We sell inspection equipment from a catalogue to bridge and hull inspectors, fish farms and small survey firms. We need a small tethered underwater vehicle (ROV) that carries a camera and lights and that two people can launch from a jetty or boat.

1. Depth 300 m in fresh and salt water, IP68, for use at -10 to 40 °C.
2. Without its tether gear it fits a transport case of 700 x 500 x 300 mm inside, and it weighs at most 22 kg in air, ballasted for the sea.
3. It moves in every direction, controls its own pitch and roll, and makes 1 m/s ahead. It must come home under control after any one propulsion unit fails.
4. The live picture can be tilted at least 50 degrees up and down. Lighting of at least 2,500 lumens.
5. It uses the tether we stock: 8 mm, aramid-braided, with one signal pair and no power cores.
6. The supply is 14.4 V, to suit our chargers, and total draw is 860 W at most. A dive lasts 1.5 hours at an average of 150 W. The user restores full charge at the waterside without tools.
7. It carries a customer's tool of up to 1.5 kg in the camera's view, on four M5 holes at 40 x 24 mm, with power and data.
8. It trims level in fresh and salt water, with or without a tool, and rises by itself if power fails.
9. Each lifting handle, and each point where the tether's pull enters the frame, takes 350 N.
10. A propulsion unit can be changed without opening a sealed compartment.
11. We build 120 a year. This is a middle-priced product: cost matters, but a flooded vehicle costs us more than a better seal.
12. We are a small machining and assembly shop. We can pay for only a handful of simple special tools, and two people assemble with hand tools.

# The design

The tether brings no power, so the energy has to travel with the vehicle. At 150 W for 1.5 hours I need 225 Wh. A 14.4 V, 18 Ah lithium-ion pack holds 259 Wh. At 300 m the sea presses with 1,025 x 9.81 x 300 = 3.0 MPa, and everything dry must stand that. The other loads are 350 N on one handle and 350 N on each tether anchorage.

**Eight thrusters, and water in all of them**

Six thrusters, four level and two vertical, would be cheaper. Two vertical units can't control heave, roll and pitch together, and losing one makes it worse. I use four vertical and four level ones, the level ones at 45 degrees. With any one gone, the three left in its group still control its three motions.

A dry motor needs a shaft seal. On a 6 mm shaft the sea would push with 3.0 x 28.3 = 85 N, more than twice the propeller's thrust, and there would be eight seals to wear. So the motors run flooded: a potted stator, a coated magnet ring, and a 316 shaft in water-lubricated polymer bushes. The 76 mm propeller is driven directly. At 0.35 N m and 3,300 rpm it takes 0.35 x 346 = 121 W, and I expect about 36 N from it. Four level units then give 4 x 36 x 0.707 = 102 N ahead, if the two that then run in reverse push as hard. Drag at 1 m/s is about 0.5 x 1,025 x 0.101 m² x 1.1 = 57 N, which leaves at best 45 N for the tether and a tool.

All eight at full load would need 970 W at the shafts alone, so software holds the total to 800 W and 60 A. The vehicle can't climb and run ahead at full thrust together. I accept that.

A year's build needs 960 nozzles, motor bases and nose cones, and 480 propellers of each hand. That pays for moulds: polycarbonate for the fixed pieces, glass-filled PBT for the blades. Draft is built into each, and the screw holes that no simple mould can form are drilled in jigs.

**Two housings, so that a battery change doesn't open the electronics**

One 114 mm tube could hold the 262 mm tray and the 280 mm pack end to end. But every battery change would open the electronics on a wet deck, and the battery would sit high. I use two 6061 tubes: 114.3 mm for the electronics, and below it 76.2 mm for the pack. Both are turned thinner between their saddles. The larger is left with 3.8 mm of wall, and even as an endless tube it buckles only at 69,000 / 3.64 x (3.79 / 51.1)³ = 7.7 MPa.

Each tube end has two 3 mm O-rings, squeezed by 0.5 mm. The battery door screws in by a bar on its face, and its seals lie outboard of the thread, so the thread stays dry. The pack slides onto a coaxial contact, so it needs no plugging in.

The stern cap has 17 ports: eight thrusters, two lamps, camera, servo, data, tool, depth sensor and two battery leads. Each kind of plug has its own key, so battery voltage can't reach a 5 V device. The 60 A battery leads have no wet plug. They are 10 mm² and run unbroken through glands in both caps to lugs on the power board. The cost is that the battery tube's after cap has to come out with the electronics housing for deep service. Inside, eight controllers lie on both faces of an aluminium tray, and two thick straps lead their heat to the tube's wall.

**A frame that weighs little in water**

Aluminium plate 3 mm thick would weigh about 50 g per square decimetre in water. HDPE 12 mm thick floats slightly and doesn't corrode. So the side plates, decks and bottom plate are routed HDPE, which needs no moulds. HDPE creeps under screws, so the M5 screws through the side plates have wide washers, and those through the saddles have spring washers too. The screws under the floor's corners have only thread lock, so they need wide washers too, in wider counterbores. The tubes are clamped in acetal saddles whose screws close a 0.3 mm gap and then stop, which limits the strain in the plastic.

The handles are cut in the side plates above the middle. The tether pulls on a wire bridle with a shackle on each side plate. This short bridle draws the plates together, so a 3/8 inch rod props them apart near the shackles.

The float is rigid foam of 0.29 g/cm³, which crushes at about 7 MPa. Cutting it from a block would waste nearly half the foam, so it rises in a two-part mould. It lies on top and the battery and ballast lie low, which keeps the vehicle upright. Stainless ballast plates sit on studs in four stacks: two on each for fresh water, three for the sea.

**Camera, lamps and tool**

A camera behind a dome on the electronics housing would load the dome with 3.0 x 7,917 mm² = 24 kN and take the tool's place. Instead a small can of its own, with a 6 mm glass window, tilts 60 degrees each way in the bow notch. An oil-filled servo turns it. I estimate 0.16 N m with the cable's spring, against 0.2 rated. The cable makes a free loop to a clip beside the tilt axis, so tilting hardly stretches it. The tool hangs from a bent shelf on the bow cap. Two 1,500 lumen lamps sit under the decks and dim themselves from 60 °C if left on in air, because 70 °C could burn a hand at the battery door. Their light in warm water must be tested.

**Assembly and service**

Thrusters, lamps and the tilt unit are built on the bench with their cables and plugs on. The electronics housing is wired to the power tube's after cap, then closed and vacuum-tested with that cap hanging on its leads. Then the stack goes up: bottom plate, keel saddles, power tube, middle saddles, electronics housing. Now the hanging cap goes into the power tube, and saddle caps, decks, side plates, vertical thrusters and tilt unit follow. The cables are laid into open slots in the saddles and plugged in astern. The float goes on next, with four screws, then the battery with its door, and last the bridle.

**Check against the brief**

1. Depth, IP68, salt water and temperature: to be tested. The tubes have a margin of 2.5 or more on buckling; the caps and windows have yet to be calculated. Water left in the thrusters can freeze at -10 °C, so they must drain first.
2. Size: met, at about 600 x 431 x 256 mm over the shackles. Mass: met on an estimate of 19.5 kg with sea ballast.
3. Control of every motion, also after one failure: met by the layout. Speed of 1 m/s: to be tested.
4. Tilt: met for the range, at 60 degrees each way, but the servo's margin is small and needs a cold test. Lighting: met, with 3,000 lumens, except in warm water, where it has to be tested with the lamps dimming from 60 °C. The lamps don't tilt with the camera, so the light at both ends of the tilt has to be tested.
5. Tether: met, with a two-wire modem at the vehicle's end.
6. Supply: met. Power limit: met, because the software holds the draw to 800 W, which leaves 60 W for the sensors' error. The limit of 60 A alone would allow 864 W at 14.4 V and about 1,000 W on a full pack. Endurance: 259 / 150 = 1.7 hours, met with a fresh pack in mild water; near freezing it has to be tested. Battery change: met, by hand, with a spare pack. A customer's tool that hangs more than 54 mm below the shelf in front of the door has to come off first, so four flat knurled M5 screws with spring washers come in the box for it and are turned by hand. Shelf, washer and head stand 3 + 1.2 + 4 = 8.2 mm high, and the tilted camera stays 18 mm above the shelf's underside, so they have room.
7. Tool: met for power and data, and for the fixing, where 1.5 kg bends the shelf with 14.7 x 42 / 129 = 4.8 MPa. The camera sees it mainly where it reaches ahead of the shelf, so the view has to be tested with each tool. One that ends under the shelf is hidden and needs a bracket that sets it further forward.
8. Trim: to be tested in the water. The tool replaces the bow ballast, which works up to a density of about 1.6 in fresh water and 2.0 in the sea. It is missed for a denser tool, which needs its own foam. Rising without power: not shown. The vehicle is 2 N light in fresh water, but in the sea 4.6 N of added lift meets 6.0 N of added plates, which leaves 0.6 N. The sea plates must be thinner.
9. Handles and anchorages: to be tested. The handle's bar sees about 7 MPa. The decks are worse off: 12 mm thick, they would have an estimated margin of only 1.1 at 350 N. I want 2, and bending strength grows with the square of the thickness, so that takes 12 x √(2 / 1.1) = 16.2 mm. The decks are cut from 20 mm sheet, which gives 1.1 x (20 / 12)² = 3.1 in the full section; the counterbores leave 9 mm, and there it must be checked. They are still of HDPE, to spare the trim, and the added thickness lies on top, under a slightly thinner float. At the anchorages, the side plate's bending between shackle and rod has to be worked out.
10. Thruster change: no sealed compartment is opened. It is met for the vertical ones, with one plug and four screws. The level ones also need the float off, and those at the bow have a tight way out under the lamps, which has to be tried. For any thruster at the bow, the cables that lie over its own in the saddles' slots are lifted out first and tied again.
11. Volume: the processes suit 120 a year, but the hours per vehicle have to be added up. Cost: not costed; it must be priced before release.
12. Tooling: open until the client says whether six moulds, one of them with a slide, pass as a handful. Nearly all the rest is sheet, bar and tube, cut and drilled in jigs. Hand assembly: met for the screws, but the clinched and pressed pieces need a hand press, and the heat-set inserts a hot iron.

design.py (build123d, millimetres) builds the pieces and their assembly, and ends with product, the parts list, where each made piece names the folder of its shop programs. Its other words: bodies: what moves as one, the first standing still; joins: how the copies of a body hold; joints: a tree, each at 0 in the pose drawn; cables: drawn only; order: each copy with the way it comes from, and how far; show: about six seconds of the product at work; yearly: how many are made in a year; spec: the ratings, loads, sizes and flows of such a product; drives: what moves each axis; tools: tool points with their payload; balances: it walks, flies, swims or balances. Part 1 of 4:

FILE: design.py
"""Tethered inspection ROV with eight thrusters. x points to starboard, y to the bow, z up."""

import math
from functools import cache

from build123d import *


# ---------------------------------------------------------------- fasteners
PITCH = {3: 0.5, 4: 0.7, 5: 0.8, 6: 1.0, 10: 1.5}
CLEAR = {3: 3.4, 4: 4.5, 5: 5.5, 6: 6.6}
TAPPING_D, TAPPING_PILOT, TAPPING_CLEAR = 2.2, 1.8, 2.4
INSERT_D, INSERT_L = 4.0, 5.0  # M3
DECK_INSERT_D, DECK_INSERT_L = 5.0, 8.0  # M4
STUD_INSERT_D, STUD_INSERT_L = 6.0, 6.0  # M5
CLINCH_D, CLINCH_SHANK, CLINCH_BODY = 4.2, 0.9, (6.3, 1.5)  # M3
DOWEL_D, DOWEL_HOLE, DOWEL_INSET = 10.0, 10.2, 14.0
STANDOFF_D, STANDOFF_L = 4.2, 8.0
SPRING_WASHER = (9.2, 5.1, 1.2)  # DIN 127 B, M5, pressed flat
PLAIN_WASHER, WIDE_WASHER = (10.0, 5.3, 1.0), (15.0, 5.3, 1.0)  # ISO 7089 and ISO 7093, M5
PAD_WASHER = (9.0, 3.2, 0.8)  # ISO 7093, M3
CLIP_WASHER = (9.0, 4.3, 0.8)  # ISO 7089, M4
WASHER_STACK = WIDE_WASHER[2] + SPRING_WASHER[2]  # keeps a screw tight while the plastic under it creeps

# ---------------------------------------------------------------- float
FLOAT_TOP, FLOAT_T = 239.0, 66.0
FOAM_DENSITY = 0.29  # g/cm3: rigid closed-cell polyurethane for 300 m, which crushes at about 7 MPa
FLOAT_L, FLOAT_W = 540.0, 370.0
FLOAT_DRAFT, WELL_DRAFT = 2.5, 1.0
FLOAT_END_R, FLOAT_SIDE_R, NOTCH_EDGE_R, WELL_EDGE_R = 44.0, 12.0, 16.0, 3.0
NOTCH_ROOT, NOTCH_MOUTH, NOTCH_DEPTH, NOTCH_R = 106.0, 172.0, 98.0, 16.0
WELL_X, WELL_Y, WELL_D, WELL_THROAT = 135.0, 106.0, 101.0, 44.0
BEVEL_W, BEVEL_H, BEVEL_R = 34.0, 32.0, 20.0  # finger room beside the handles
CROWN_W, CROWN_H, CROWN_L, CROWN_RAMP = 160.0, 4.0, 304.0, 32.0  # a low camber along the middle, between the wells
BOLT_X, SADDLE_Y = 42.5, 132.0
DISH_D, DISH_DEPTH, DISH_EDGE_R = 22.0, 7.0, 6.0
SLEEVE_D, SLEEVE_FLANGE_D, SLEEVE_FLANGE_T = 10.0, 18.0, 2.0
RELIEF_GAP, RELIEF_R, HEAD_ROOM = 2.0, 4.0, 7.0  # round what lies under the float

# ---------------------------------------------------------------- frame
INNER, PLATE_T, PLATE_EDGE_R = 186.0, 12.0, 3.0
PLATE_TOP, HANDLE_TOP = 230.0, 256.0
SIDE_OUTLINE = [(-288, 0, 14), (232, 0, 25), (294, 178, 50), (278, 219, 20), (200, PLATE_TOP, 100), (120, PLATE_TOP, 15),
                (88, HANDLE_TOP, 15), (-88, HANDLE_TOP, 15), (-120, PLATE_TOP, 15), (-288, PLATE_TOP, 46)]
WINDOW_TOP, WINDOW_SILL, WINDOW_R = 142.0, 50.0, 12.0
SIDE_WINDOWS = [[(246, WINDOW_TOP), (92, WINDOW_TOP), (46, WINDOW_SILL), (200, WINDOW_SILL)],
                [(60, WINDOW_TOP), (-60, WINDOW_TOP), (0, 28)],
                [(-92, WINDOW_TOP), (-204, WINDOW_TOP), (-172, WINDOW_SILL), (-46, WINDOW_SILL)],
                [(-230, WINDOW_TOP), (-270, WINDOW_TOP), (-262, 72), (-206, 72)]]
GRIP_L, GRIP_W, GRIP_Z = 136.0, 26.0, 221.0
DECK_T = 20.0  # carries a handle's pull to the saddles
DECK_TOP = FLOAT_TOP - FLOAT_T
DECK_Z = DECK_TOP - DECK_T
DECK_IN, DECK_KNEE, DECK_TIP_X, DECK_TIP_Y = 66.5, 180.0, 88.0, 263.0
DECK_BAY = 98.0  # clears a vertical nozzle
DECK_SCREW_Y = (-222.0, -172.0, 0.0, 172.0, 222.0)
DECK_SCREW_DEPTH = 22.0
BOTTOM_Z, BOTTOM_T, BOTTOM_END, CROSS_ARM = 1.0, 10.0, 226.0, 24.0
BOTTOM_TOP = BOTTOM_Z + BOTTOM_T
SPINE, SPINE_WIDE, SPINE_KNEES = 68.0, 92.0, (100.0, 150.0)
TROUGH_W, TROUGH_DEPTH = 40.0, 5.0  # under the power housing
SINK_D = {3: 10.0, 4: 9.0, 5: 11.0}  # counterbores for button heads; the M3's takes a large washer
SINK_DEPTH = {3: DECK_T - 9, 4: DECK_T - 9, 5: 3.5}  # the deck's leave 9 mm under the heads
WASHER_SINK = (16.0, 5.0)  # counterbores for the keel screws and their washers
ANGLE, ANGLE_T, ANGLE_L, ANGLE_HOLE, ANGLE_PITCH = 31.75, 6.35, 40.0, 20.0, 22.0
ANGLE_Y = BOTTOM_END - ANGLE_L / 2
ROD_D, ROD_Y, ROD_Z, ROD_THREAD = 9.525, -255.0, 22.0, 11.0
ANODE_X, ANODE_D, ANODE_BORE, ANODE_L = 106.0, 18.0, 9.6, 11.0
EYE_Y, EYE_Z = -274.0, 55.0  # for the bridle's shackles
BALLAST_W, BALLAST_L, BALLAST_T, BALLAST_HOLE, STUD_PITCH = 30.0, 80.0, 9.53, 7.5, 40.0  # a stud takes four plates
BALLAST_X, BALLAST_Y, BALLAST_PLATES = 66.0, 186.0, 2  # level and 2 N light in fresh water; sea water takes one more on each stack; a tool takes the place of those at the bow

# ---------------------------------------------------------------- tether and bridle
SHACKLE_BAR, SHACKLE_JAW, SHACKLE_L, SHACKLE_EYE_D = 6.0, 13.0, 24.0, 12.0
WIRE_D, WIRE_EYE_R, WIRE_EYE_L, FERRULE_L, FERRULE_WALL = 3.0, 9.0, 24.0, 12.0, 1.4
HOOK_L, HOOK_WIRE, HOOK_WIDE, HOOK_EYE, HOOK_RIVET, HOOK_TIP = 50.0, 5.0, 25.0, 8.0, 8.5, 27.5  # DIN 5299 C
TETHER_D, TETHER_LEAD_D, TETHER_GRIP_D, TETHER_GRIP_L = 8.0, 7.0, 13.0, 58.0
GRIP_LEGS = (8.0, 8.0 + 2 * WIRE_EYE_R)  # where its wire eye enters the moulding

# ---------------------------------------------------------------- saddles and cable lanes
MAIN_Z, POWER_Z = 145.0, 45.5
SADDLE_T, SADDLE_GAP = 20.0, 0.3  # the screws close the gap, which limits the strain in the clamps
SADDLE_LOW, SADDLE_HIGH, SADDLE_KNEE = 64.0, 83.0, 90.0
KEEL_W, KEEL_T, KEEL_FOOT = 68.0, 25.0, 0.5
KEEL_SLOT = (KEEL_W + 16, KEEL_T + 0.6, 3.6)  # in the bottom plate
CAP_TOP, CAP_FOOT, CAP_CROWN = 207.0, 63.0, 52.0
LOW_SCREW_X, HIGH_SCREW_X, SADDLE_THREAD = 54.0, 74.5, 17.0
CAP_THREAD = 15.5
PEG_D, PEG_L, PEG_HOLE, PEG_DEPTH = 6.35, 9.0, 6.5, 2.6  # keys both tubes to the bow saddle
LANE_FIRST, LANE_STEP, LANE_COUNT, LANE_W, LANE_THROAT = (48.5, 90.0), (4.5, 6.0), 5, 12.0, 8.0
LANES = [(LANE_FIRST[0] + k * LANE_STEP[0], LANE_FIRST[1] + k * LANE_STEP[1]) for k in range(LANE_COUNT)]
TIE_Y, TIE_W, TIE_T = 44.0, 3.6, 1.0
TIED_LANES = 4  # the last lane is used astern only
MOTOR_CABLE, THIN_CABLE = 6.5, 4.0  # 3 x 1.5 mm2 or 1 x 10 mm2; signal cables

# ---------------------------------------------------------------- thruster; z along the shaft, 0 in the propeller's plane
PROP_D, PROP_PITCH, BLADES, HUB_D, HUB_L = 76.0, 70.0, 3, 14.4, 14.0
BLADE_ROWS = [(5.5, 4.0, 4.4), (10, 5.4, 3.8), (15, 7.6, 3.1), (20, 10.4, 2.5), (25, 12.8, 2.1), (30, 14.0, 1.8), (35, 13.2, 1.6),
              (39, 9.5, 1.4)]  # radius, half chord in plan, thickness
BLADE_EDGE = 1.0
THROAT_D, LIP_D, NOZZLE_TOP, NOZZLE_FOOT, NOZZLE_WALL = 78.0, 97.0, 16.0, -32.0, 3.6
LIP_Z, LIP_LAND, FLARE_Z = 14.0, 1.4, 4.0
DRAFT, NOZZLE_DRAFT = 0.6, 1.0  # moulded thruster parts
PAD_X, PAD_Z, PAD_SQUARE, PAD_BOSS_D, PAD_RIB, PAD_HOLE_DEPTH = INNER - WELL_X, -10.0, 19.0, 8.5, 2.2, 9.0  # four M3 on a 19 mm square
ARM_TIP, ARM_TOP, ARM_T, ARM_SCREW_Z, ARM_FLAT, ARM_FLAT_W = 40.5, -20.0, 5.0, -26.0, 43.1, 8.0
ARM_KNEE, ARM_PLAY, ARM_PILOT_DEPTH = 35.0, 0.15, 7.5
POD_D, BASE_FOOT, BASE_TOP, BASE_WALL = 36.0, -48.0, -39.0, 2.5
TUBE_D, TUBE_TOP, BUSH_OD, BUSH_L, BUSH_FLANGE_D, BUSH_FLANGE_T = 12.4, -17.0, 8.0, 6.0, 12.0, 1.0
BUSH_OVERSIZE = 0.08  # as sold, for an H7 seat
STATOR_D, STATOR_L, STATOR_Z, STATOR_TEETH, STATOR_BORE = 28.0, 20.0, -38.5, 12, 12.5
ROTOR_D, ROTOR_RING, ROTOR_BORE, ROTOR_FOOT, ROTOR_POLES = 35.0, 32.4, 29.0, -37.5, 14
LEAD_R, LEAD_D, LEAD_Z, LEAD_DRAFT = 11.4, 7.2, -53.0, 3.0  # the stator's potted cable joint
CONE_L, CONE_WALL, CONE_SCREW_R, CONE_SEAT, CONE_SKIRT, CONE_DRAFT = 25.0, 2.2, 12.4, 3.5, 10.0, 3.0
SHAFT_D, JOURNAL_D, SHAFT_FOOT, SHAFT_TIP, END_PLAY = 6.0, 5.96, -58.0, 14.5, 0.15
SHOULDER_D, SHOULDER_T, CAP_SEAT_D, PROP_SEAT_D, SHAFT_FLAT = 12.0, 1.5, 6.03, 5.9, 2.5
SHOULDER_Z = TUBE_TOP + BUSH_FLANGE_T + END_PLAY
ROTOR_CAP_Z = SHOULDER_Z + SHOULDER_T
ROTOR_CAP_SPIGOT, ROTOR_CAP_RIM, HUB_SEAT_D, HUB_SEAT_H = 2.5, 1.2, 8.6, 0.6
VENT_D, VENT_R, VENTS = 4.0, 10.5, 4  # let the air out of the rotor and water through it
THREAD_Z, RELIEF_D, RELIEF_W = 5.0, 3.8, 1.6
COLLAR_D, COLLAR_L = 12.0, 8.0  # DIN 705
EXIT = 45.0  # the cable leaves between two arms
VERTICAL_Z = 190.0
LEVEL_X, LEVEL_Y = 138.0, 190.0
BLADE_ANGLES = (82, 53, 107, 68, 0, 0, 0, 0)

# ---------------------------------------------------------------- pressure housings
MAIN_OD, MAIN_ID, MAIN_SEAT, MAIN_WAIST, MAIN_L, MAIN_Y = 114.3, 98.42, 100.4, 106.0, 310.0, -146.0  # the seats are bored 1 mm a side out of 5/16 inch wall
POWER_OD, POWER_ID, POWER_SEAT, POWER_WAIST, POWER_L, POWER_Y = 76.2, 60.32, 62.4, 66.5, 372.0, -198.0
WAIST_Y, WAIST_RAMP = 116.0, 10.0  # both tubes are turned thinner between the saddles
MAIN_CIRCLE, MAIN_SCREWS, POWER_CIRCLE, POWER_SCREWS, TUBE_THREAD = 108.0, 6, 70.0, 4, 14.0
SEAT_L, SEAT_RAMP, LEAD_IN = 24.0, 3.0, (5.0, 0.7)  # the mouth is wider than the O-rings
FLANGE_T, SPIGOT_L, SPIGOT_PLAY, MAIN_HOLLOW, POWER_HOLLOW, BOW_FLOOR = 12.0, 20.0, 0.12, 84.0, 44.0, 14.0
PRY_W, PRY_DEPTH = 3.0, 2.0  # two steps under each cap's rim take a lever
CORD, GROOVE_W, GROOVE_DEPTH, GROOVES = 3.0, 4.0, 2.5, (7.0, 13.0)  # ISO 3601 piston seal, 17% squeeze
MAIN_RING, POWER_RING = 95.0, 57.0
FACE_CORD, FACE_GROOVE_W, FACE_GROOVE_DEPTH = 2.0, 2.7, 1.5  # ISO 3601 face seal, 25% squeeze
PORT_D, PORT_HEAD = 10.0, 16.0  # M10 x 1.5 penetrators and sockets
OUTER_PORTS, INNER_PORTS, POWER_PORTS = 36.0, 16.5, 16.0
BOW_VENT, BOW_ANODE, POWER_ANODE = (30.0, -19.0), (-30.0, -19.0), (29.0, 162.0)  # on the power cap: radius and angle
BUTTON_D, BUTTON_L, BUTTON_SEAT, BUTTON_THREAD = 16.0, 12.0, 5.0, 8.0  # a zinc anode on each housing, on a spot left bare of anodising
DOOR_SEAT, DOOR_RING, DOOR_SEAL_L, DOOR_L = 65.4, 60.0, 18.0, 36.0  # both O-rings lie outboard of the thread, which stays dry and greased
DOOR_THREAD, DOOR_PITCH, DOOR_RELIEF = 64.0, 2.0, 3.0  # it takes hold before the O-rings do
COAT_ROOM = 0.15  # the door's thread is cut so much under size and the tube's so much over; both are then hard anodised
DOOR_BAR_W, DOOR_BAR_H, DOOR_VENT = 12.0, 18.0, 16.5
PACK_L, PACK_D, PACK_END, CELL_D, PACK_LOOP = 280.0, 59.0, 7.0, 19.0, (30.0, 10.0, 18.0)
PAD_T, PAD_ROOM, PAD_D, PAD_BORE = 10.0, 7.0, 55.0, 36.0  # the door squeezes both foam pads by 30%; water passes under them
PACK_PIN_D, PACK_SLEEVE, PACK_PIN_GRIP = 6.0, (16.0, 13.0), 10.0  # coaxial, so the pack mates with any of its notches down
STRIP_W, STRIP_T, STRIP_L, STRIP_Y, STRIP_NOSE = 6.0, 2.0, 300.0, -170.0, 6.0  # leak strip along the whole floor of the battery bay
DRAIN_W, PACK_NOTCH, DRAIN_H = 12.0, 3.5, 12.0  # notches over the strip, in the pack's end discs and in the switch unit
SWITCH_UNIT_L, SWITCH_UNIT_CIRCLE, SWITCH_UNIT_EAR, SPIGOT_THREAD = 22.0, 50.7, 2.0, 8.0
TETHER_SOCKET_L, TETHER_PLUG_L = 18.0, 40.0
# Connectors of the stern cap, M12 x 1. Those of the inner ring are long, so that their sleeves stand clear above the outer plugs.
SOCKET_D, SOCKET_L, LONG_SOCKET_L, PLUG_D, PLUG_L, PLUG_LAP = 12.0, 14.0, 34.0, 15.0, 22.0, 5.0
SLEEVE_FLATS, SLEEVE_TOP = 13.0, 8.0  # a slotted 13 mm box spanner, 18.6 outside, passes over the cable to any sleeve with all plugs on
KEY_D, KEY_L, KEY_FLAT, KEY_RIB, KEY_PLAY = 7.0, 7.5, 1.0, (1.6, 0.9), 0.05  # the key enters before the sleeve's thread can catch
# Each service has its rib at an angle of its own from the key's flat, so no plug enters a socket of another kind.
KEY_CODES = {"lamp": 105, "camera": 135, "thruster": 165, "data": 195, "tool": 225, "servo": 255}

# ---------------------------------------------------------------- electronics tray; y as in the vehicle, z from the tube's axis
TRAY_T, TRAY_W, TRAY_BEND, TRAY_LIP = 1.9, 94.0, 2.5, 16.0
TRAY_AFT, TRAY_FORE = MAIN_Y + SPIGOT_L, 136.0
TRAY_FORK, TRAY_FORK_END, TRAY_FORK_R, TRAY_CORNER_R = 72.0, -92.0, 6.0, 3.0
TRAY_WINDOW = (68.0, -50.0, 35.0)
TRAY_SCREW_X, TRAY_SCREW_Z, DISC_SCREW_X = 43.5, 11.0, 30.0
DISC_D, DISC_T, DISC_HOLE_D, DISC_HOLE_Z = 97.6, 5.0, 24.0, 27.0
ESC_SIZE, ESC_PITCH, ESC_Y = (17.0, 32.0, 7.0), 18.0, -70.0
HEAT_PAD_T, HEAT_PAD_SEAT = 2.0, 1.6  # every pad is squeezed by a fifth
ESC_X = [(k - 1.5) * ESC_PITCH for k in range(4)]
STRAP_SPAN, STRAP_W, STRAP_T, STRAP_SCREW_X = 74.0, 19.05, 5.5, 41.5
STRAP_R, STRAP_H = MAIN_ID / 2 - HEAT_PAD_SEAT, ESC_SIZE[2] + HEAT_PAD_SEAT + STRAP_T
PROBE_SIZE, PROBE_R = (16.0, 8.0, 3.0), 44.5  # a leak probe at the housing's floor
BOARD_T, BOARD_HOLE = 1.6, 3.2
POWER_BOARD = (84.0, 54.0, 0.0, 76.0, 46.0)  # width, length, y, hole pitch across and along
CONTROL_BOARD = (84.0, 50.0, 61.0, 76.0, 42.0)
MODEM_BOARD = (60.0, 30.0, 104.0, 52.0, 22.0)
COMPUTER_BOARD, COMPUTER_HOLE = (56.0, 85.0, 94.0, 49.0, 58.0), 2.7  # Raspberry Pi format, for M2.5
COMPUTER_SHIFT, COMPUTER_OVERHANG = -10.0, 2.0  # of the board from its holes, and of its ports past its after edge
MODEM_SOCKETS, COMPUTER_PORTS = (40.0, 8.0, 9.0), (52.0, 18.0, 15.0)
OUTLET_X, OUTLET_Y, OUTLET_PINS = [(k - 3.5) * 8.5 for k in range(8)], -20.0, 5.0  # XT30 sockets of the power board
INLET_AT, TERMINAL_H, AUX_AT, TOOL_AT = (8.0, 11.0), 7.0, (-26.0, 22.0), (26.0, 21.0)
SOCKETS = {"supply": (-26.0, -18.5), "pulses": (0.0, -20.0), "computer": (20.0, -20.0), "port lamp": (-37.0, -7.0), "starboard lamp": (37.0, -7.0),
           "depth": (-26.0, 20.0), "servo": (-12.0, 21.0), "leak": (0.0, 20.0), "modem": (12.0, 20.0), "power housing": (26.0, -4.0)}
HEADER_PITCH = 2.0  # JST PHD

# ---------------------------------------------------------------- bow camera and lamps; z along the beam, 0 at the back
BOW_Y, BOW_Z, BOW_D, BOW_L, BOW_FLAT, BOW_BORE, BOW_THREAD, BOW_BEZEL_D = 214.0, 205.0, 46.0, 45.0, 20.5, 30.0, 44.0, 52.0
BOW_WINDOW = (41.0, 6.0, 34.0)  # diameter, thickness, bore of its O-ring
BOW_PIVOT, TILT = 12.0, 60.0
MODULE_PLAY = 0.1  # of the camera in its can
PIN_D, PIN_L, PIN_DEPTH, PIN_R, PIN_PLAY = 4.0, 10.0, 6.0, 11.0, 0.05  # an ISO 2338 dowel in the can's floor sets the camera's horizon
LAMP_X, LAMP_Y, LAMP_D, LAMP_L, LAMP_FLAT, LAMP_BORE, LAMP_THREAD = 98.0, 240.0, 38.0, 36.0, 17.0, 22.0, 34.0
LAMP_WINDOW = (31.0, 5.0, 25.0)
LAMP_HOLES = (6.0, 16.0)
LAMP_PORT = -4.0  # below the axis, which leaves 4 mm of wall or more round both screw holes
LAMP_Z = DECK_Z - LAMP_FLAT
CAN_PAD_T, CAN_PAD_SEAT, CAN_PAD_BORE = 1.5, 1.2, 9.0  # a thermal pad presses each module on its window
BACK_T, BEZEL_GRIP, BEZEL_LIP, BEZEL_LAP, FINE_PITCH, FINE_RELIEF = 22.0, 9.0, 3.0, 3.0, 1.0, 2.0
SIDE_THREAD, CAN_THREAD = {3: 7.0, 4: 8.6}, FLANGE_T + 2
ARM_SHEET, ARM_BEND, ARM_W, ARM_REACH, ARM_HOLES = 3.04, 3.5, 24.0, 112.0, (88.0, 104.0)
ARM_HEAD, ARM_HEAD_R, ARM_FOOT_R, SERVO_FRAME = 11.0, 8.0, 3.0, (60.0, 32.0)
ARM_Y = BOW_Y + BOW_PIVOT
PIVOT_D, PIVOT_L, PIVOT_THREAD, PIVOT_HEAD, PIVOT_PLAY = 5.0, 10.0, 7.0, (9.0, 4.0), 0.3  # shoulder screw, M4
PIVOT_SPACER = (10.0, 5.2, 5.0)  # keeps the bezel clear of the arm
PIVOT_BUSH = (PIVOT_D, 7.0, 4.0, 11.0)  # bore, outside, length, flange
CLIP_POST_D, CLIP_POST_L, CLIP_DROP, CLIP_ANGLE = 7.1, 16.0, 15.0, 20.0  # a clinched M4 standoff under the pivot holds the camera's cable beside the tilt axis
CLIP_BORE, CLIP_W, CLIP_T, CLIP_HOLE = 3.5, 10.0, 1.2, 4.4  # the P-clip squeezes the cable's jacket
CLIP_EYE = (10.0, CLIP_T + CLIP_BORE / 2)  # from its screw and its seat
# Tilt servo of the standard size, with a 25-tooth spline; z along its output, 0 under its ears
SERVO_X, SERVO_CASE, SERVO_UP, SERVO_DOWN, SERVO_MIDDLE = -37.0, (40.4, 20.0), 10.0, 21.0, -10.1
SERVO_EARS, SERVO_EAR_T, SERVO_HOLES, SERVO_COLLAR = 54.5, 2.5, (49.5, 10.0), (13.0, 1.6)
SPLINE_D, SPLINE_L, SPLINE_TEETH, SPLINE_DEPTH, SPLINE_GRIP = 5.9, 3.8, 25, 0.25, 0.01
HORN_D, HORN_T, HORN_HUB, HORN_HOLE_R = 21.0, 2.5, (9.0, 4.5), 7.5
ARM_X = {1: BOW_FLAT + PIVOT_SPACER[2] + PIVOT_PLAY + BUSH_FLANGE_T, -1: -SERVO_X - SERVO_EAR_T - ARM_SHEET}  # inner faces, to starboard and to port
SHELF_W, SHELF_Z, SHELF_L, SHELF_H, SHELF_R = 84.0, 138.0, 64.0, 42.0, 8.0
SHELF_SCREW_X, SHELF_SCREW_H, SHELF_THREAD = 28.0, 30.0, 8.0
TOOL_HOLES, TOOL_Y = (40.0, 24.0), 42.0  # four M5 holes for a gripper or sonar, clear above the battery's way out

UP = (Align.CENTER, Align.CENTER, Align.MIN)
DOWN = (Align.CENTER, Align.CENTER, Align.MAX)
CORNERS = [(1, 1), (-1, 1), (-1, -1), (1, -1)]


# ================================================================ sketch and hole helpers
def tan(degrees):
    return math.tan(math.radians(degrees))


def polar(radius, degrees):
    return radius * math.cos(math.radians(degrees)), radius * math.sin(math.radians(degrees))


def outline(corners):
    """A polygon through corners (x, y) or (x, y, radius)."""
    if sum(a[0] * b[1] - b[0] * a[1] for a, b in zip(corners, corners[1:] + corners[:1])) < 0:
        corners = corners[::-1]
    with BuildSketch(mode=Mode.PRIVATE) as sketch:
        Polygon(*[c[:2] for c in corners], align=None)
        for x, y, *radius in corners:
            if radius and radius[0]:
                fillet(sketch.vertices().sort_by_distance((x, y, 0))[0], radius[0])
    return sketch.sketch


def mirrored(half):
    """Corners of one half, followed by their images across x = 0."""
    return half + [(-c[0], *c[1:]) for c in half[::-1]]


def turned(corners):
    """Revolves (radius, z) corners about z in the part being built."""
    revolve(Plane.XZ * outline(corners), Axis.Z)


def bore(d, depth):
    Cylinder(d / 2, depth, align=DOWN, mode=Mode.SUBTRACT)


def drilled_hole(d, depth):
    """A blind hole that ends in a 118 degree point."""
    bore(d, depth)
    with Locations((0, 0, -depth)):
        Cone(0, d / 2, 0.3 * d, align=DOWN, mode=Mode.SUBTRACT)


def tapped(d, depth):
    """A blind thread, with its core drilled three pitches deeper."""
    bore(d, depth)
    bore(d - PITCH[d], depth + 3 * PITCH[d])


def facing(point, way):
    """A place whose z points along way."""
    return Plane(origin=point, z_dir=way).location


def screw_circle(circle, count):
    return [polar(circle / 2, 180 / count + 360 / count * k) for k in range(count)]


# ================================================================ float
NOTCH_Y = FLOAT_L / 2 - NOTCH_DEPTH


@cache
def float_skin():
    """The float as it shows from above."""
    past = 10.0
    flare = NOTCH_MOUTH / 2 + (NOTCH_MOUTH - NOTCH_ROOT) / 2 * past / NOTCH_DEPTH
    lean = FLOAT_T * tan(FLOAT_DRAFT)
    with BuildPart() as part:
        with BuildSketch():
            Rectangle(FLOAT_W, FLOAT_L)
            for end in (1, -1):
                add(outline(mirrored([(NOTCH_ROOT / 2, end * NOTCH_Y, NOTCH_R), (flare, end * (FLOAT_L / 2 + past))])), mode=Mode.SUBTRACT)
        extrude(amount=FLOAT_T, taper=FLOAT_DRAFT)
        # the four horns droop to their ends
        top = part.edges().group_by(Axis.Z)[-1]
        fillet([e for e in top if abs(e.center().Y) > FLOAT_L / 2 - 2 * lean], FLOAT_END_R)
        top = part.edges().group_by(Axis.Z)[-1]
        fillet([e for e in top if abs(e.center().X) < 1], NOTCH_EDGE_R)
        top = part.edges().group_by(Axis.Z)[-1]
        fillet([e for e in top if abs(e.center().Y) < 1], FLOAT_SIDE_R)
        # the crown, which runs out before the notches
        with BuildPart(mode=Mode.PRIVATE) as crown:
            with BuildSketch(Plane.XZ):
                with BuildLine():
                    camber = ThreePointArc((-CROWN_W / 2, FLOAT_T), (0, FLOAT_T + CROWN_H), (CROWN_W / 2, FLOAT_T))
                    Line(camber @ 1, camber @ 0)
                make_face()
            extrude(amount=CROWN_L / 2, both=True)
            ramps = outline(mirrored([(CROWN_L / 2, FLOAT_T - 1), (CROWN_L / 2, FLOAT_T), (CROWN_L / 2 - CROWN_RAMP, FLOAT_T + CROWN_H + 1)]))
            extrude(Plane.YZ * ramps, CROWN_W, both=True, mode=Mode.INTERSECT)
        add(crown.part)
        # finger room beside the handles
        for side in (1, -1):
            edge = FLOAT_W / 2
            bevel = outline([(side * (edge - 2 * BEVEL_W), FLOAT_T + 2), (side * (edge - 2 * BEVEL_W), FLOAT_T), (side * (edge - BEVEL_W), FLOAT_T, BEVEL_R),
                             (side * (edge + 2), FLOAT_T - BEVEL_H - 2), (side * (edge + 2), FLOAT_T + 2)])
            extrude(Plane.XZ * bevel, WELL_Y, both=True, mode=Mode.SUBTRACT)
        # thruster wells, open to the side plates
        rim = WELL_D / 2 + FLOAT_T * tan(WELL_DRAFT)
        with BuildPart(mode=Mode.PRIVATE) as well:
            turned([(0, 0), (WELL_D / 2, 0), (rim, FLOAT_T, WELL_EDGE_R), (rim + 2 * WELL_EDGE_R, FLOAT_T), (rim + 2 * WELL_EDGE_R, FLOAT_T + 1), (0, FLOAT_T + 1)])
            with BuildSketch():
                with Locations((WELL_D / 2, 0)):
                    Rectangle(WELL_D / 2, WELL_THROAT)
            extrude(amount=FLOAT_T + 1, taper=-WELL_DRAFT)
        with Locations(*[Location((sx * WELL_X, sy * WELL_Y, 0), (0, 0, 90 - 90 * sx)) for sx, sy in CORNERS]):
            add(well.part, mode=Mode.SUBTRACT)
        # dished recesses for the four bolts
        with BuildPart(mode=Mode.PRIVATE) as dish:
            turned([(0, -DISH_DEPTH), (SLEEVE_FLANGE_D / 2 + 0.2, -DISH_DEPTH), (DISH_D / 2, 0, DISH_EDGE_R), (DISH_D / 2 + CROWN_H, CROWN_H), (0, CROWN_H)])
        with Locations((0, 0, FLOAT_T)):
            with GridLocations(2 * BOLT_X, 2 * SADDLE_Y, 2, 2):
                add(dish.part, mode=Mode.SUBTRACT)
                Cone(SLEEVE_D / 2 + 0.1, SLEEVE_D / 2 + 0.4, FLOAT_TOP - CAP_TOP, align=DOWN, mode=Mode.SUBTRACT)
    return part.part


@cache
def make_float():
    with BuildPart() as part:
        add(float_skin())
        # underside: room for the housing, saddle caps, bow arms and screw heads
        with BuildSketch(Plane.XZ):
            with Locations((0, MAIN_Z - DECK_TOP)):
                Circle(MAIN_OD / 2 + RELIEF_GAP)
        extrude(amount=NOTCH_Y + NOTCH_DEPTH / 2, both=True, mode=Mode.SUBTRACT)
        for end in (1, -1):
            with BuildSketch():
                with Locations((0, end * SADDLE_Y)):
                    RectangleRounded(2 * (CAP_FOOT + RELIEF_GAP), SADDLE_T + 3 * RELIEF_GAP, RELIEF_R)
            extrude(amount=CAP_TOP - DECK_TOP + 0.3, taper=FLOAT_DRAFT, mode=Mode.SUBTRACT)
        with BuildSketch():
            with Locations((0, ARM_Y)):
                RectangleRounded(2 * (ARM_REACH + RELIEF_GAP), ARM_W + 2 * RELIEF_GAP, RELIEF_R)
            with GridLocations(2 * HIGH_SCREW_X, 2 * SADDLE_Y, 2, 2):
                Circle(WIDE_WASHER[0] / 2 + RELIEF_GAP + 1)
        extrude(amount=HEAD_ROOM, taper=FLOAT_DRAFT, mode=Mode.SUBTRACT)
    return part.part


SLEEVE_L = FLOAT_TOP - DISH_DEPTH + SLEEVE_FLANGE_T - CAP_TOP


def make_float_sleeve():
    """Limits the squeeze on the foam."""
    inner, neck = CLEAR[6] / 2, SLEEVE_L - SLEEVE_FLANGE_T
    with BuildPart() as part:
        turned([(inner, 0), (SLEEVE_D / 2 - 0.5, 0), (SLEEVE_D / 2, 0.5), (SLEEVE_D / 2, neck), (SLEEVE_FLANGE_D / 2, neck),
                (SLEEVE_FLANGE_D / 2, SLEEVE_L), (inner, SLEEVE_L)])
    return part.part


# ================================================================ frame
PAD_HOLES = [(a * PAD_SQUARE / 2, PAD_Z + b * PAD_SQUARE / 2) for a, b in CORNERS]  # y and z on the thruster
SIDE_PAD_HOLES = [(end * WELL_Y + y, VERTICAL_Z + z) for end in (1, -1) for y, z in PAD_HOLES]
SIDE_DECK_HOLES = [(y, DECK_Z + DECK_T / 2) for y in DECK_SCREW_Y]
ANGLE_HOLES_Y = [end * ANGLE_Y + k * ANGLE_PITCH / 2 for end in (1, -1) for k in (1, -1)]
SIDE_ANGLE_HOLES = [(y, BOTTOM_TOP + ANGLE_HOLE) for y in ANGLE_HOLES_Y]
SIDE_HOLES = {CLEAR[3]: SIDE_PAD_HOLES, CLEAR[4]: [(ROD_Y, ROD_Z)], CLEAR[5]: SIDE_DECK_HOLES + SIDE_ANGLE_HOLES, CLEAR[6]: [(EYE_Y, EYE_Z)]}


def side_plate_profile():
    with BuildSketch(mode=Mode.PRIVATE) as sketch:
        add(outline(SIDE_OUTLINE))
        for window in SIDE_WINDOWS:
            add(outline([(*c, WINDOW_R) for c in window]), mode=Mode.SUBTRACT)
        with Locations((0, GRIP_Z)):
            SlotOverall(GRIP_L, GRIP_W, mode=Mode.SUBTRACT)
    return sketch.sketch


def make_side_plate():
    """Lies flat: x toward the bow, y up."""
    with BuildPart() as part:
        extrude(side_plate_profile(), PLATE_T)
        fillet(part.edges().group_by(Axis.Z)[0] + part.edges().group_by(Axis.Z)[-1], PLATE_EDGE_R)
        for d, spots in SIDE_HOLES.items():
            with Locations(*[(*p, PLATE_T) for p in spots]):
                bore(d, PLATE_T)
    return part.part


def level_place(sx, sy):
    """A level thruster: its pad up against the deck, its motor toward the nearer end of the vehicle."""
    return Plane(origin=(sx * LEVEL_X, sy * LEVEL_Y, DECK_Z - PAD_X), x_dir=(0, 0, 1), z_dir=(sx, -sy, 0)).location


def spot(place, *point):
    return (place * Pos(*point)).position


DECK_SUNK = {3: [tuple(spot(level_place(1, end), PAD_X, *p))[:2] for end in (1, -1) for p in PAD_HOLES],
             4: [(LAMP_X, end * (LAMP_Y + z)) for end in (1, -1) for z in LAMP_HOLES]}
DECK_PLAIN = {DECK_INSERT_D: [(x, end * ARM_Y) for end in (1, -1) for x in ARM_HOLES], CLEAR[5]: [(HIGH_SCREW_X, end * SADDLE_Y) for end in (1, -1)],
              DOWEL_HOLE: [(INNER - DOWEL_INSET, y) for y in DECK_SCREW_Y]}


def deck_profile():
    half = [(DECK_IN, DECK_KNEE, 20), (DECK_TIP_X, DECK_TIP_Y, 5), (INNER, DECK_TIP_Y, 5), (INNER, WELL_Y + DECK_BAY / 2, 2), (WELL_X, WELL_Y + DECK_BAY / 2),
            (WELL_X, WELL_Y - DECK_BAY / 2), (INNER, WELL_Y - DECK_BAY / 2, 2)]
    with BuildSketch(mode=Mode.PRIVATE) as sketch:
        add(outline(half + [(c[0], -c[1], *c[2:]) for c in half[::-1]]))
        with Locations((WELL_X, WELL_Y), (WELL_X, -WELL_Y)):
            Circle(DECK_BAY / 2, mode=Mode.SUBTRACT)
    return sketch.sketch


def make_deck():
    """The starboard deck."""
    with BuildPart() as part:
        extrude(deck_profile(), DECK_T)
        for size, spots in DECK_SUNK.items():
            with Locations(*[(*p, DECK_T) for p in spots]):
                bore(CLEAR[size], DECK_T)
                bore(SINK_D[size], SINK_DEPTH[size])
        for d, spots in DECK_PLAIN.items():
            with Locations(*[(*p, DECK_T) for p in spots]):
                bore(d, DECK_T)
        with Locations(*[facing((INNER, y, DECK_T / 2), (1, 0, 0)) for y in DECK_SCREW_Y]):
            drilled_hole(CLEAR[5], DECK_SCREW_DEPTH)
    return part.part


BOTTOM_ANGLE_HOLES = [(side * (INNER - ANGLE_HOLE), y) for side in (1, -1) for y in ANGLE_HOLES_Y]
BOTTOM_SADDLE_HOLES = [(sx * LOW_SCREW_X, sy * SADDLE_Y) for sx, sy in CORNERS]
BALLAST_STACKS = [(sx * BALLAST_X, sy * BALLAST_Y) for sx, sy in CORNERS]
STUDS = [(x, y + end * STUD_PITCH / 2) for x, y in BALLAST_STACKS for end in (1, -1)]
BOTTOM_HOLES = {(CLEAR[5], SINK_D[5], SINK_DEPTH[5]): BOTTOM_ANGLE_HOLES, (CLEAR[5], *WASHER_SINK): BOTTOM_SADDLE_HOLES,  # by hole and counterbore
                (STUD_INSERT_D, SINK_D[5], BOTTOM_T - STUD_INSERT_L): STUDS}


def bottom_profile():
    arm, foot, toe = BOTTOM_END - CROSS_ARM, INNER - ANGLE - 4, BOTTOM_END - ANGLE_L - 2
    quarter = [(SPINE, SPINE_KNEES[0], 40), (SPINE_WIDE, SPINE_KNEES[1], 40), (SPINE_WIDE, arm, 6), (foot, arm, 6), (foot, toe, 6),
               (INNER, toe, 2), (INNER, BOTTOM_END, 2)]
    with BuildSketch(mode=Mode.PRIVATE) as sketch:
        add(outline(mirrored([(x, -y, r) for x, y, r in quarter[::-1]] + quarter)))
        with Locations((0, SADDLE_Y), (0, -SADDLE_Y)):
            RectangleRounded(*KEEL_SLOT, mode=Mode.SUBTRACT)
    return sketch.sketch


def make_bottom_plate():
    with BuildPart() as part:
        extrude(bottom_profile(), BOTTOM_T)
        with Locations((0, 0, BOTTOM_T)):
            Box(TROUGH_W, 2 * BOTTOM_END, TROUGH_DEPTH, align=DOWN, mode=Mode.SUBTRACT)
        for (d, *sink), spots in BOTTOM_HOLES.items():
            with Locations(*[facing((*p, 0), (0, 0, -1)) for p in spots]):
                bore(d, BOTTOM_T)
                bore(*sink)
    return part.part


def make_corner_bracket():
    """Stock angle; its heel lies along z."""
    with BuildPart() as part:
        extrude(outline([(0, 0), (ANGLE, 0), (ANGLE, ANGLE_T), (ANGLE_T, ANGLE_T), (ANGLE_T, ANGLE), (0, ANGLE)]), ANGLE_L / 2, both=True)
        for z in (ANGLE_PITCH / 2, -ANGLE_PITCH / 2):
            with Locations(facing((ANGLE_HOLE, 0, z), (0, -1, 0)), facing((0, ANGLE_HOLE, z), (-1, 0, 0))):
                bore(5, ANGLE_T)
    return part.part


def make_stern_rod():
    with BuildPart() as part:
        Cylinder(ROD_D / 2, 2 * INNER)
        with Locations(facing((0, 0, INNER), (0, 0, 1)), facing((0, 0, -INNER), (0, 0, -1))):
            tapped(4, ROD_THREAD)
    return part.part


def make_ballast_plate():
    with BuildPart() as part:
        with BuildSketch():
            RectangleRounded(BALLAST_W, BALLAST_L, 4)
            with GridLocations(0, STUD_PITCH, 1, 2):
                Circle(BALLAST_HOLE / 2, mode=Mode.SUBTRACT)
        extrude(amount=BALLAST_T)
    return part.part


# The saddles lie flat: x across the vehicle, y up.
def keel_saddle_profile():
    with BuildSketch(mode=Mode.PRIVATE) as sketch:
        add(outline(mirrored([(KEEL_W / 2, KEEL_FOOT, 2), (KEEL_W / 2, BOTTOM_TOP, 3.6), (SADDLE_LOW, BOTTOM_TOP, 2), (SADDLE_LOW, POWER_Z - SADDLE_GAP / 2, 2)])))
        with Locations((0, POWER_Z)):
            Circle(POWER_OD / 2, mode=Mode.SUBTRACT)
    return sketch.sketch


def make_keel_saddle():
    with BuildPart() as part:
        extrude(keel_saddle_profile(), KEEL_T / 2, both=True)
        with Locations(*[facing((side * LOW_SCREW_X, POWER_Z, 0), (0, 1, 0)) for side in (1, -1)]):
            bore(CLEAR[5], POWER_Z)
    return part.part


def middle_saddle_profile():
    low, high = POWER_Z + SADDLE_GAP / 2, MAIN_Z - SADDLE_GAP / 2
    with BuildSketch(mode=Mode.PRIVATE) as sketch:
        add(outline(mirrored([(SADDLE_LOW, low, 2), (SADDLE_HIGH, SADDLE_KNEE, 20), (SADDLE_HIGH, high, 2)])))
        for z, d in ((POWER_Z, POWER_OD), (MAIN_Z, MAIN_OD)):
            with Locations((0, z)):
                Circle(d / 2, mode=Mode.SUBTRACT)
        (x0, z0), (x1, z1) = LANES[0], LANES[-1]
        for side in (1, -1):  # cable slots, open to the side so that the wired harness can be laid in
            SlotCenterPoint((side * (x0 + x1) / 2, (z0 + z1) / 2), (side * x1, z1), LANE_W, mode=Mode.SUBTRACT)
            with Locations((side * SADDLE_HIGH, z1)):
                Rectangle(2 * (SADDLE_HIGH - x1), LANE_THROAT, mode=Mode.SUBTRACT)
        fillet([v for v in sketch.vertices() if abs(abs(v.Y - z1) - LANE_THROAT / 2) < 0.01 and abs(v.X) > x1], 2)
    return sketch.sketch


def make_middle_saddle():
    with BuildPart() as part:
        extrude(middle_saddle_profile(), SADDLE_T / 2, both=True)
        for side in (1, -1):
            with Locations(facing((side * LOW_SCREW_X, POWER_Z + SADDLE_GAP / 2, 0), (0, -1, 0)), facing((side * HIGH_SCREW_X, MAIN_Z - SADDLE_GAP / 2, 0), (0, 1, 0))):
                tapped(5, SADDLE_THREAD)
        with Locations(facing((0, MAIN_Z, 0), (0, 1, 0))):
            bore(PEG_HOLE, MAIN_Z - POWER_Z)
    return part.part


def saddle_cap_profile():
    with BuildSketch(mode=Mode.PRIVATE) as sketch:
        add(outline(mirrored([(SADDLE_HIGH, MAIN_Z + SADDLE_GAP / 2, 2), (SADDLE_HIGH, DECK_Z, 2), (CAP_FOOT - 0.5, DECK_Z, 3.6), (CAP_FOOT - 0.5, DECK_TOP + 15, 20),
                              (CAP_CROWN, CAP_TOP, 3)])))
        with Locations((0, MAIN_Z)):
            Circle(MAIN_OD / 2, mode=Mode.SUBTRACT)
    return sketch.sketch


def make_saddle_cap():
    with BuildPart() as part:
        extrude(saddle_cap_profile(), SADDLE_T / 2, both=True)
        for side in (1, -1):
            with Locations(facing((side * HIGH_SCREW_X, DECK_Z, 0), (0, 1, 0))):
                bore(CLEAR[5], DECK_T)
            with Locations(facing((side * BOLT_X, CAP_TOP, 0), (0, 1, 0))):
                tapped(6, CAP_THREAD)
    return part.part


def make_tube_peg():
    with BuildPart() as part:
        Cylinder(PEG_D / 2, PEG_L)
    return part.part


# ================================================================ thruster
ARM_UNDERSIDE = [(POD_D / 2 + 0.1, BASE_FOOT), (ARM_KNEE + 1, NOZZLE_FOOT)]
ARM_END = [(ARM_TIP, NOZZLE_FOOT), (ARM_TIP - (ARM_TOP - NOZZLE_FOOT) * tan(DRAFT), ARM_TOP)]

def arm_section(extra=0.0):
    """Across an arm of the motor base: it thins upward, for draft."""
    high = ARM_TOP - BASE_FOOT
    return outline(mirrored([(ARM_T / 2 + extra, BASE_FOOT), (ARM_T / 2 + extra - high * tan(DRAFT), ARM_TOP)]))


def nozzle_section():
    throat, lip = THROAT_D / 2, LIP_D / 2
    wall = throat + NOZZLE_WALL
    spread = (FLARE_Z - NOZZLE_FOOT) * tan(NOZZLE_DRAFT)
    with BuildSketch(mode=Mode.PRIVATE) as sketch:
        with BuildLine():
            inside = Line((throat + spread, NOZZLE_FOOT), (throat, FLARE_Z))
            flare = TangentArc(inside @ 1, (lip - 4, NOZZLE_TOP - 1), tangent=(tan(1), 1))
            nose = TangentArc(flare @ 1, (lip, LIP_Z), tangent=flare % 1)
            outside = Line((wall, NOZZLE_FOOT), (wall + spread, FLARE_Z - 1))
            TangentArc(outside @ 1, (lip, LIP_Z - LIP_LAND), tangent=outside % 1)
            Line((lip, LIP_Z - LIP_LAND), nose @ 1)
            Line(inside @ 0, outside @ 0)
        make_face()
    return sketch.sketch


@cache
def make_nozzle(drilled=True):
    throat = THROAT_D / 2
    with BuildPart() as part:
        revolve(Plane.XZ * nozzle_section(), Axis.Z)
        # mounting pad: four insert bosses on a ribbed frame
        with BuildPart(mode=Mode.PRIVATE) as pad:
            with BuildSketch(Plane.YZ.offset(PAD_X)):
                with Locations((0, PAD_Z)):
                    Rectangle(PAD_SQUARE + PAD_RIB, PAD_SQUARE + PAD_RIB)
                    Rectangle(PAD_SQUARE - PAD_RIB, PAD_SQUARE - PAD_RIB, mode=Mode.SUBTRACT)
                with Locations(*PAD_HOLES):
                    Circle(PAD_BOSS_D / 2)
            extrude(amount=throat - 4 - PAD_X, taper=-DRAFT)
            Cylinder(throat + NOZZLE_WALL / 2, 4 * NOZZLE_TOP, mode=Mode.SUBTRACT)
        add(pad.part)
        with Locations(*[facing((PAD_X, *p), (1, 0, 0)) for p in PAD_HOLES]):
            bore(INSERT_D, PAD_HOLE_DEPTH)
        # a pocket and a screw land for each arm
        for angle in range(45, 360, 90):
            across = Plane.YZ.rotated((0, 0, angle))
            with BuildSketch(Plane.XY.offset(NOZZLE_FOOT).rotated((0, 0, angle))):
                with Locations((ARM_FLAT - 0.6, 0)):
                    Rectangle(1.2, ARM_FLAT_W)
            extrude(amount=FLARE_Z + 6 - NOZZLE_FOOT, taper=-DRAFT)
            with BuildPart(mode=Mode.PRIVATE) as pocket:
                turned([(0, NOZZLE_FOOT), *[(r + 0.05, z) for r, z in ARM_END], (0, ARM_TOP)])
                turned([(0, NOZZLE_FOOT), (ARM_TIP + 0.7, NOZZLE_FOOT), (ARM_TIP + 0.6, NOZZLE_FOOT + 2), (ARM_TIP - 0.6, NOZZLE_FOOT + 4),
                        (0, NOZZLE_FOOT + 4)])  # lead-in
                extrude(across * arm_section(ARM_PLAY), 2 * ARM_TIP, dir=across.z_dir, mode=Mode.INTERSECT)
            add(pocket.part, mode=Mode.SUBTRACT)
            if drilled:
                with Locations(facing((*polar(ARM_FLAT + 1, angle), ARM_SCREW_Z), across.z_dir)):
                    bore(TAPPING_CLEAR, NOZZLE_WALL + 2)
    return part.part


TUBE_WAIST = (TUBE_TOP + BASE_FOOT) / 2  # where the mould's two pins meet
CONE_SCREWS = [polar(CONE_SCREW_R, EXIT + 90), polar(CONE_SCREW_R, EXIT - 90)]


def lead_slot():
    """Open to the outside, so the stator drops in with its cable and plug on."""
    with BuildPart(mode=Mode.PRIVATE) as slot:
        with BuildSketch(Plane.XY.offset(BASE_FOOT)):
            SlotCenterPoint(polar(POD_D / 2, EXIT), polar(LEAD_R, EXIT), LEAD_D + 0.2)
        extrude(amount=BASE_TOP - BASE_FOOT, taper=-LEAD_DRAFT)
    return slot.part


@cache
def make_motor_base(drilled=True):
    """Four arms and the bearing tube in one moulding."""
    pod, tube, core = POD_D / 2, TUBE_D / 2, BUSH_OD / 2 - 0.2
    lean, roof = (BASE_TOP - BASE_FOOT) * tan(DRAFT), BASE_TOP - BASE_WALL
    with BuildPart() as part:
        turned([(pod - 1, BASE_FOOT), *ARM_UNDERSIDE, *ARM_END, (ARM_KNEE, ARM_TOP), (pod, BASE_TOP), (pod - 1, BASE_TOP)])
        with BuildPart(mode=Mode.PRIVATE) as arms:
            for across in (Plane.XZ, Plane.YZ):
                extrude(across * arm_section(), ARM_TIP + 1, both=True)
        add(arms.part, mode=Mode.INTERSECT)
        turned([(core, BASE_FOOT), (tube, BASE_FOOT), (tube + lean, roof, 0.8), (pod - BASE_WALL - lean, roof, 0.8), (pod - BASE_WALL, BASE_FOOT), (pod + 0.1, BASE_FOOT),
                (pod + 0.1 - lean, BASE_TOP), (tube + 1, BASE_TOP), (tube + 1, STATOR_Z), (tube, STATOR_Z), (tube - 0.22, TUBE_TOP), (core, TUBE_TOP),
                (core - (TUBE_TOP - TUBE_WAIST) * tan(DRAFT), TUBE_WAIST)])
        with Locations(*[(*p, BASE_FOOT) for p in CONE_SCREWS]):
            Cone(3.6, 3.7, roof - BASE_FOOT, align=UP)
            Cone(TAPPING_PILOT / 2, TAPPING_PILOT / 2 - lean, BASE_TOP - BASE_FOOT, align=UP, mode=Mode.SUBTRACT)
        add(lead_slot(), mode=Mode.SUBTRACT)
        if drilled:
            Hole(BUSH_OD / 2)  # both bush seats, reamed in line
            with Locations(*[facing((*polar(ARM_TIP, a), ARM_SCREW_Z), (*polar(1, a), 0)) for a in range(0, 360, 90)]):
                bore(TAPPING_PILOT, ARM_PILOT_DEPTH)
    return part.part


def cone_body(wall):
    """The nose cone's outside, or with a wall its inside."""
    radius, skirt = POD_D / 2 - wall, BASE_FOOT - CONE_SKIRT
    waist = radius - CONE_SKIRT * tan(CONE_DRAFT)
    with BuildPart(mode=Mode.PRIVATE) as part:
        with BuildSketch(Plane.XZ):
            with BuildLine():
                Polyline((0, BASE_FOOT - CONE_L + wall), (0, BASE_FOOT), (radius, BASE_FOOT), (waist, skirt))
                Spline((waist, skirt), (0, BASE_FOOT - CONE_L + wall), tangents=((-tan(CONE_DRAFT), -1), (-1, 0)), tangent_scalars=(1.15, 1.15))
            make_face()
        revolve(axis=Axis.Z)
    return part.part


@cache
def make_nose_cone():
    """Covers the collar and the cable joint."""
    with BuildPart() as part:
        add(cone_body(0))
        with BuildPart(mode=Mode.PRIVATE) as room:
            add(cone_body(CONE_WALL))
            with Locations(*[(*p, BASE_FOOT) for p in CONE_SCREWS]):
                Cone(4.3, 4.0, CONE_L, align=DOWN, mode=Mode.SUBTRACT)
        add(room.part, mode=Mode.SUBTRACT)
        with Locations(*[(*p, BASE_FOOT) for p in CONE_SCREWS]):
            bore(TAPPING_CLEAR, CONE_L)
            with Locations((0, 0, -CONE_SEAT)):
                Cone(2.7, 2.4, CONE_L, align=DOWN, mode=Mode.SUBTRACT)
        notch = Plane.YZ.rotated((0, 0, EXIT))
        extrude(notch * outline(mirrored([(LEAD_D / 2 + 0.5, BASE_FOOT), (LEAD_D / 2 + 0.2, LEAD_Z - LEAD_D / 2 - 0.3, 2.5)])), POD_D, dir=notch.z_dir, mode=Mode.SUBTRACT)
        with Locations((0, 0, BASE_FOOT)):
            bore(4, CONE_L + 1)
    return part.part


def blade_slope(radius):
    """Rise of the chord per millimetre across; the root is depitched."""
    return PROP_PITCH / (2 * math.pi * max(radius, 8.5))


@cache
def make_propeller(hand):
    """hand: 1 for a right-handed screw, -1 for a left-handed one."""
    sections = []
    for radius, half, thick in BLADE_ROWS:
        rise, edge = hand * half * blade_slope(radius), BLADE_EDGE / 2
        with BuildSketch(Plane.YZ.offset(radius), mode=Mode.PRIVATE) as section:
            with BuildLine():
                back = ThreePointArc((half, rise + edge), (0, thick * math.hypot(1, blade_slope(radius)) / 2), (-half, -rise + edge))
                face = ThreePointArc((-half, -rise - edge), (0, -thick * math.hypot(1, blade_slope(radius)) / 2), (half, rise - edge))
                Line(back @ 1, face @ 0)
                Line(face @ 1, back @ 0)
            make_face()
        sections.append(section.sketch)
    with BuildPart(mode=Mode.PRIVATE) as blade:
        loft(sections)
        Cylinder(PROP_D / 2, HUB_L, mode=Mode.INTERSECT)
    with BuildPart() as part:
        Cone(HUB_D / 2, HUB_D / 2 - HUB_L * tan(DRAFT), HUB_L)
        with PolarLocations(0, BLADES):
            add(blade.part)
        with BuildSketch() as eye:  # two flats drive it
            Circle(SHAFT_D / 2)
            Rectangle(2 * (SHAFT_FLAT + 0.05), SHAFT_D + 1, mode=Mode.INTERSECT)
        for way in (1, -1):
            extrude(eye.sketch, HUB_L / 2, dir=(0, 0, way), taper=-DRAFT, mode=Mode.SUBTRACT)
    return part.part


def make_right_propeller():
    return make_propeller(1)


def make_left_propeller():
    return make_propeller(-1)


SHAFT_PROFILE = [(0, SHAFT_FOOT), (JOURNAL_D / 2 - 0.4, SHAFT_FOOT), (JOURNAL_D / 2, SHAFT_FOOT + 0.4), (JOURNAL_D / 2, SHOULDER_Z), (SHOULDER_D / 2, SHOULDER_Z),
                 (SHOULDER_D / 2, ROTOR_CAP_Z),
                 (CAP_SEAT_D / 2, ROTOR_CAP_Z), (CAP_SEAT_D / 2, -HUB_L / 2 - 0.8), (PROP_SEAT_D / 2, -HUB_L / 2 - 0.3),
                 (PROP_SEAT_D / 2, THREAD_Z - 0.45), (2.5, THREAD_Z),
                 (RELIEF_D / 2, THREAD_Z), (RELIEF_D / 2, THREAD_Z + RELIEF_W), (2.5, THREAD_Z + RELIEF_W), (2.5, SHAFT_TIP - 0.6), (1.9, SHAFT_TIP), (0, SHAFT_TIP)]


def make_shaft():
    """The rotor cap's seat is knurled."""
    with BuildPart() as part:
        turned(SHAFT_PROFILE)
        with Locations(*[(side * (SHAFT_FLAT + 1), 0, -HUB_L / 2 - 0.3) for side in (1, -1)]):
            Box(2, SHAFT_D + 1, HUB_L, align=UP, mode=Mode.SUBTRACT)
    return part.part


ROTOR_TOP = ROTOR_CAP_Z + ROTOR_CAP_SPIGOT
ROTOR_CAP_OUTSIDE = [(ROTOR_RING / 2 - 0.35, ROTOR_CAP_Z), (ROTOR_RING / 2 - 0.05, ROTOR_CAP_Z + 0.3), (ROTOR_RING / 2 - 0.05, ROTOR_TOP), (ROTOR_D / 2, ROTOR_TOP),
                     (ROTOR_D / 2, ROTOR_TOP + ROTOR_CAP_RIM), (HUB_D / 2, -HUB_L / 2 - HUB_SEAT_H), (HUB_SEAT_D / 2, -HUB_L / 2 - HUB_SEAT_H),
                     (HUB_SEAT_D / 2, -HUB_L / 2)]


def make_rotor_cap():
    with BuildPart() as part:
        turned([(SHAFT_D / 2, ROTOR_CAP_Z + 0.5), (SHAFT_D / 2 + 0.5, ROTOR_CAP_Z), *ROTOR_CAP_OUTSIDE, (SHAFT_D / 2, -HUB_L / 2)])
        with PolarLocations(VENT_R, VENTS):
            Hole(VENT_D / 2)
    return part.part


def make_stator():
    """Twelve wound teeth, potted, with the cable's joint below."""
    with BuildPart() as part:
        with BuildSketch(Plane.XY.offset(STATOR_Z)):
            Circle(STATOR_D / 2)
            Circle(STATOR_BORE / 2, mode=Mode.SUBTRACT)
            with PolarLocations(STATOR_D / 2, STATOR_TEETH):
                Rectangle(3, 1.5, mode=Mode.SUBTRACT)
        extrude(amount=STATOR_L)
        with Locations((*polar(LEAD_R, EXIT), STATOR_Z)):
            Cylinder(LEAD_D / 2, STATOR_Z - LEAD_Z + LEAD_D / 2, align=DOWN)
    return part.part


def make_magnet_rotor():
    """A coated steel ring with fourteen magnets."""
    with BuildPart() as part:
        with Locations((0, 0, ROTOR_TOP)):
            Cylinder(ROTOR_D / 2, ROTOR_TOP - ROTOR_FOOT, align=DOWN)
            bore(ROTOR_RING, ROTOR_TOP - ROTOR_FOOT)
        with BuildSketch(Plane.XY.offset(ROTOR_FOOT)):
            Circle(ROTOR_RING / 2 + 0.1)
            Circle(ROTOR_BORE / 2, mode=Mode.SUBTRACT)
            with PolarLocations(ROTOR_BORE / 2, ROTOR_POLES):
                Rectangle(2.4, 1.2, mode=Mode.SUBTRACT)
        extrude(amount=STATOR_L - 1)
    return part.part


def make_bush(shaft, outside, length, flange):
    inner, outer, foot = shaft / 2 + 0.01, (outside + BUSH_OVERSIZE) / 2, BUSH_FLANGE_T - length
    with BuildPart() as part:
        turned([(inner, foot), (outer - 0.3, foot), (outer, foot + 0.5), (outer, 0), (flange / 2, 0), (flange / 2, BUSH_FLANGE_T),
                (inner + 0.5, BUSH_FLANGE_T), (inner, BUSH_FLANGE_T - 0.5)])
    return part.part


def make_collar(outside, inside, length):
    """A set collar with an M4 hole along x."""
    with BuildPart() as part:
        Cylinder(outside / 2, length)
        chamfer(part.edges().filter_by(GeomType.CIRCLE), 0.5)
        Hole(inside / 2)
        with Locations(facing((outside / 2, 0, 0), (1, 0, 0))):
            bore(4, outside / 2)
    return part.part


# ================================================================ pressure housings
def tube_bore(inside, seat):
    """(radius, depth) from a tube's end: lead-in, seal seat, stock bore."""
    return [(seat / 2 + LEAD_IN[1], 0), (seat / 2, LEAD_IN[0]), (seat / 2, SEAT_L), (inside / 2, SEAT_L + SEAT_RAMP)]


def tube_waist(outside, waist, aft):
    """(radius, z) along the outside of a tube whose after end lies at y = aft."""
    return [(d / 2, y - aft) for d, y in ((outside, -WAIST_Y), (waist, WAIST_RAMP - WAIST_Y), (waist, WAIST_Y - WAIST_RAMP), (outside, WAIST_Y))]


def housing_tube(outside, waist, aft, length, after_bore, fore_bore, peg_side):
    """Gives the turned tube with the peg's hole; peg_side is 1 on top and -1 below."""
    with BuildPart(mode=Mode.PRIVATE) as part:
        turned([(outside / 2, 0), *tube_waist(outside, waist, aft), (outside / 2, length), *[(r, length - z) for r, z in fore_bore], *after_bore[::-1]])
        with Locations(facing((0, peg_side * outside / 2, SADDLE_Y - aft), (0, peg_side, 0))):
            drilled_hole(PEG_HOLE, PEG_DEPTH)
    return part.part


def make_electronics_tube():
    end = tube_bore(MAIN_ID, MAIN_SEAT)
    with BuildPart() as part:
        add(housing_tube(MAIN_OD, MAIN_WAIST, MAIN_Y, MAIN_L, end, end, -1))
        for p in screw_circle(MAIN_CIRCLE, MAIN_SCREWS):
            with Locations(facing((*p, 0), (0, 0, -1)), facing((*p, MAIN_L), (0, 0, 1))):
                tapped(3, TUBE_THREAD)
    return part.part


DOOR_NECK = DOOR_SEAL_L + DOOR_RELIEF  # where both threads begin
DOOR_CORE, DOOR_GUTTER = DOOR_THREAD / 2 - 0.5 * DOOR_PITCH, DOOR_THREAD / 2 + 0.3
DOOR_MOUTH = [*tube_bore(POWER_ID, DOOR_SEAT)[:2], (DOOR_SEAT / 2, DOOR_NECK - (DOOR_SEAT - DOOR_THREAD) / 2)]
DOOR_RAMP = [(DOOR_CORE, DOOR_L + DOOR_RELIEF), (POWER_ID / 2, DOOR_L + DOOR_RELIEF + SEAT_RAMP)]  # leads the pack in
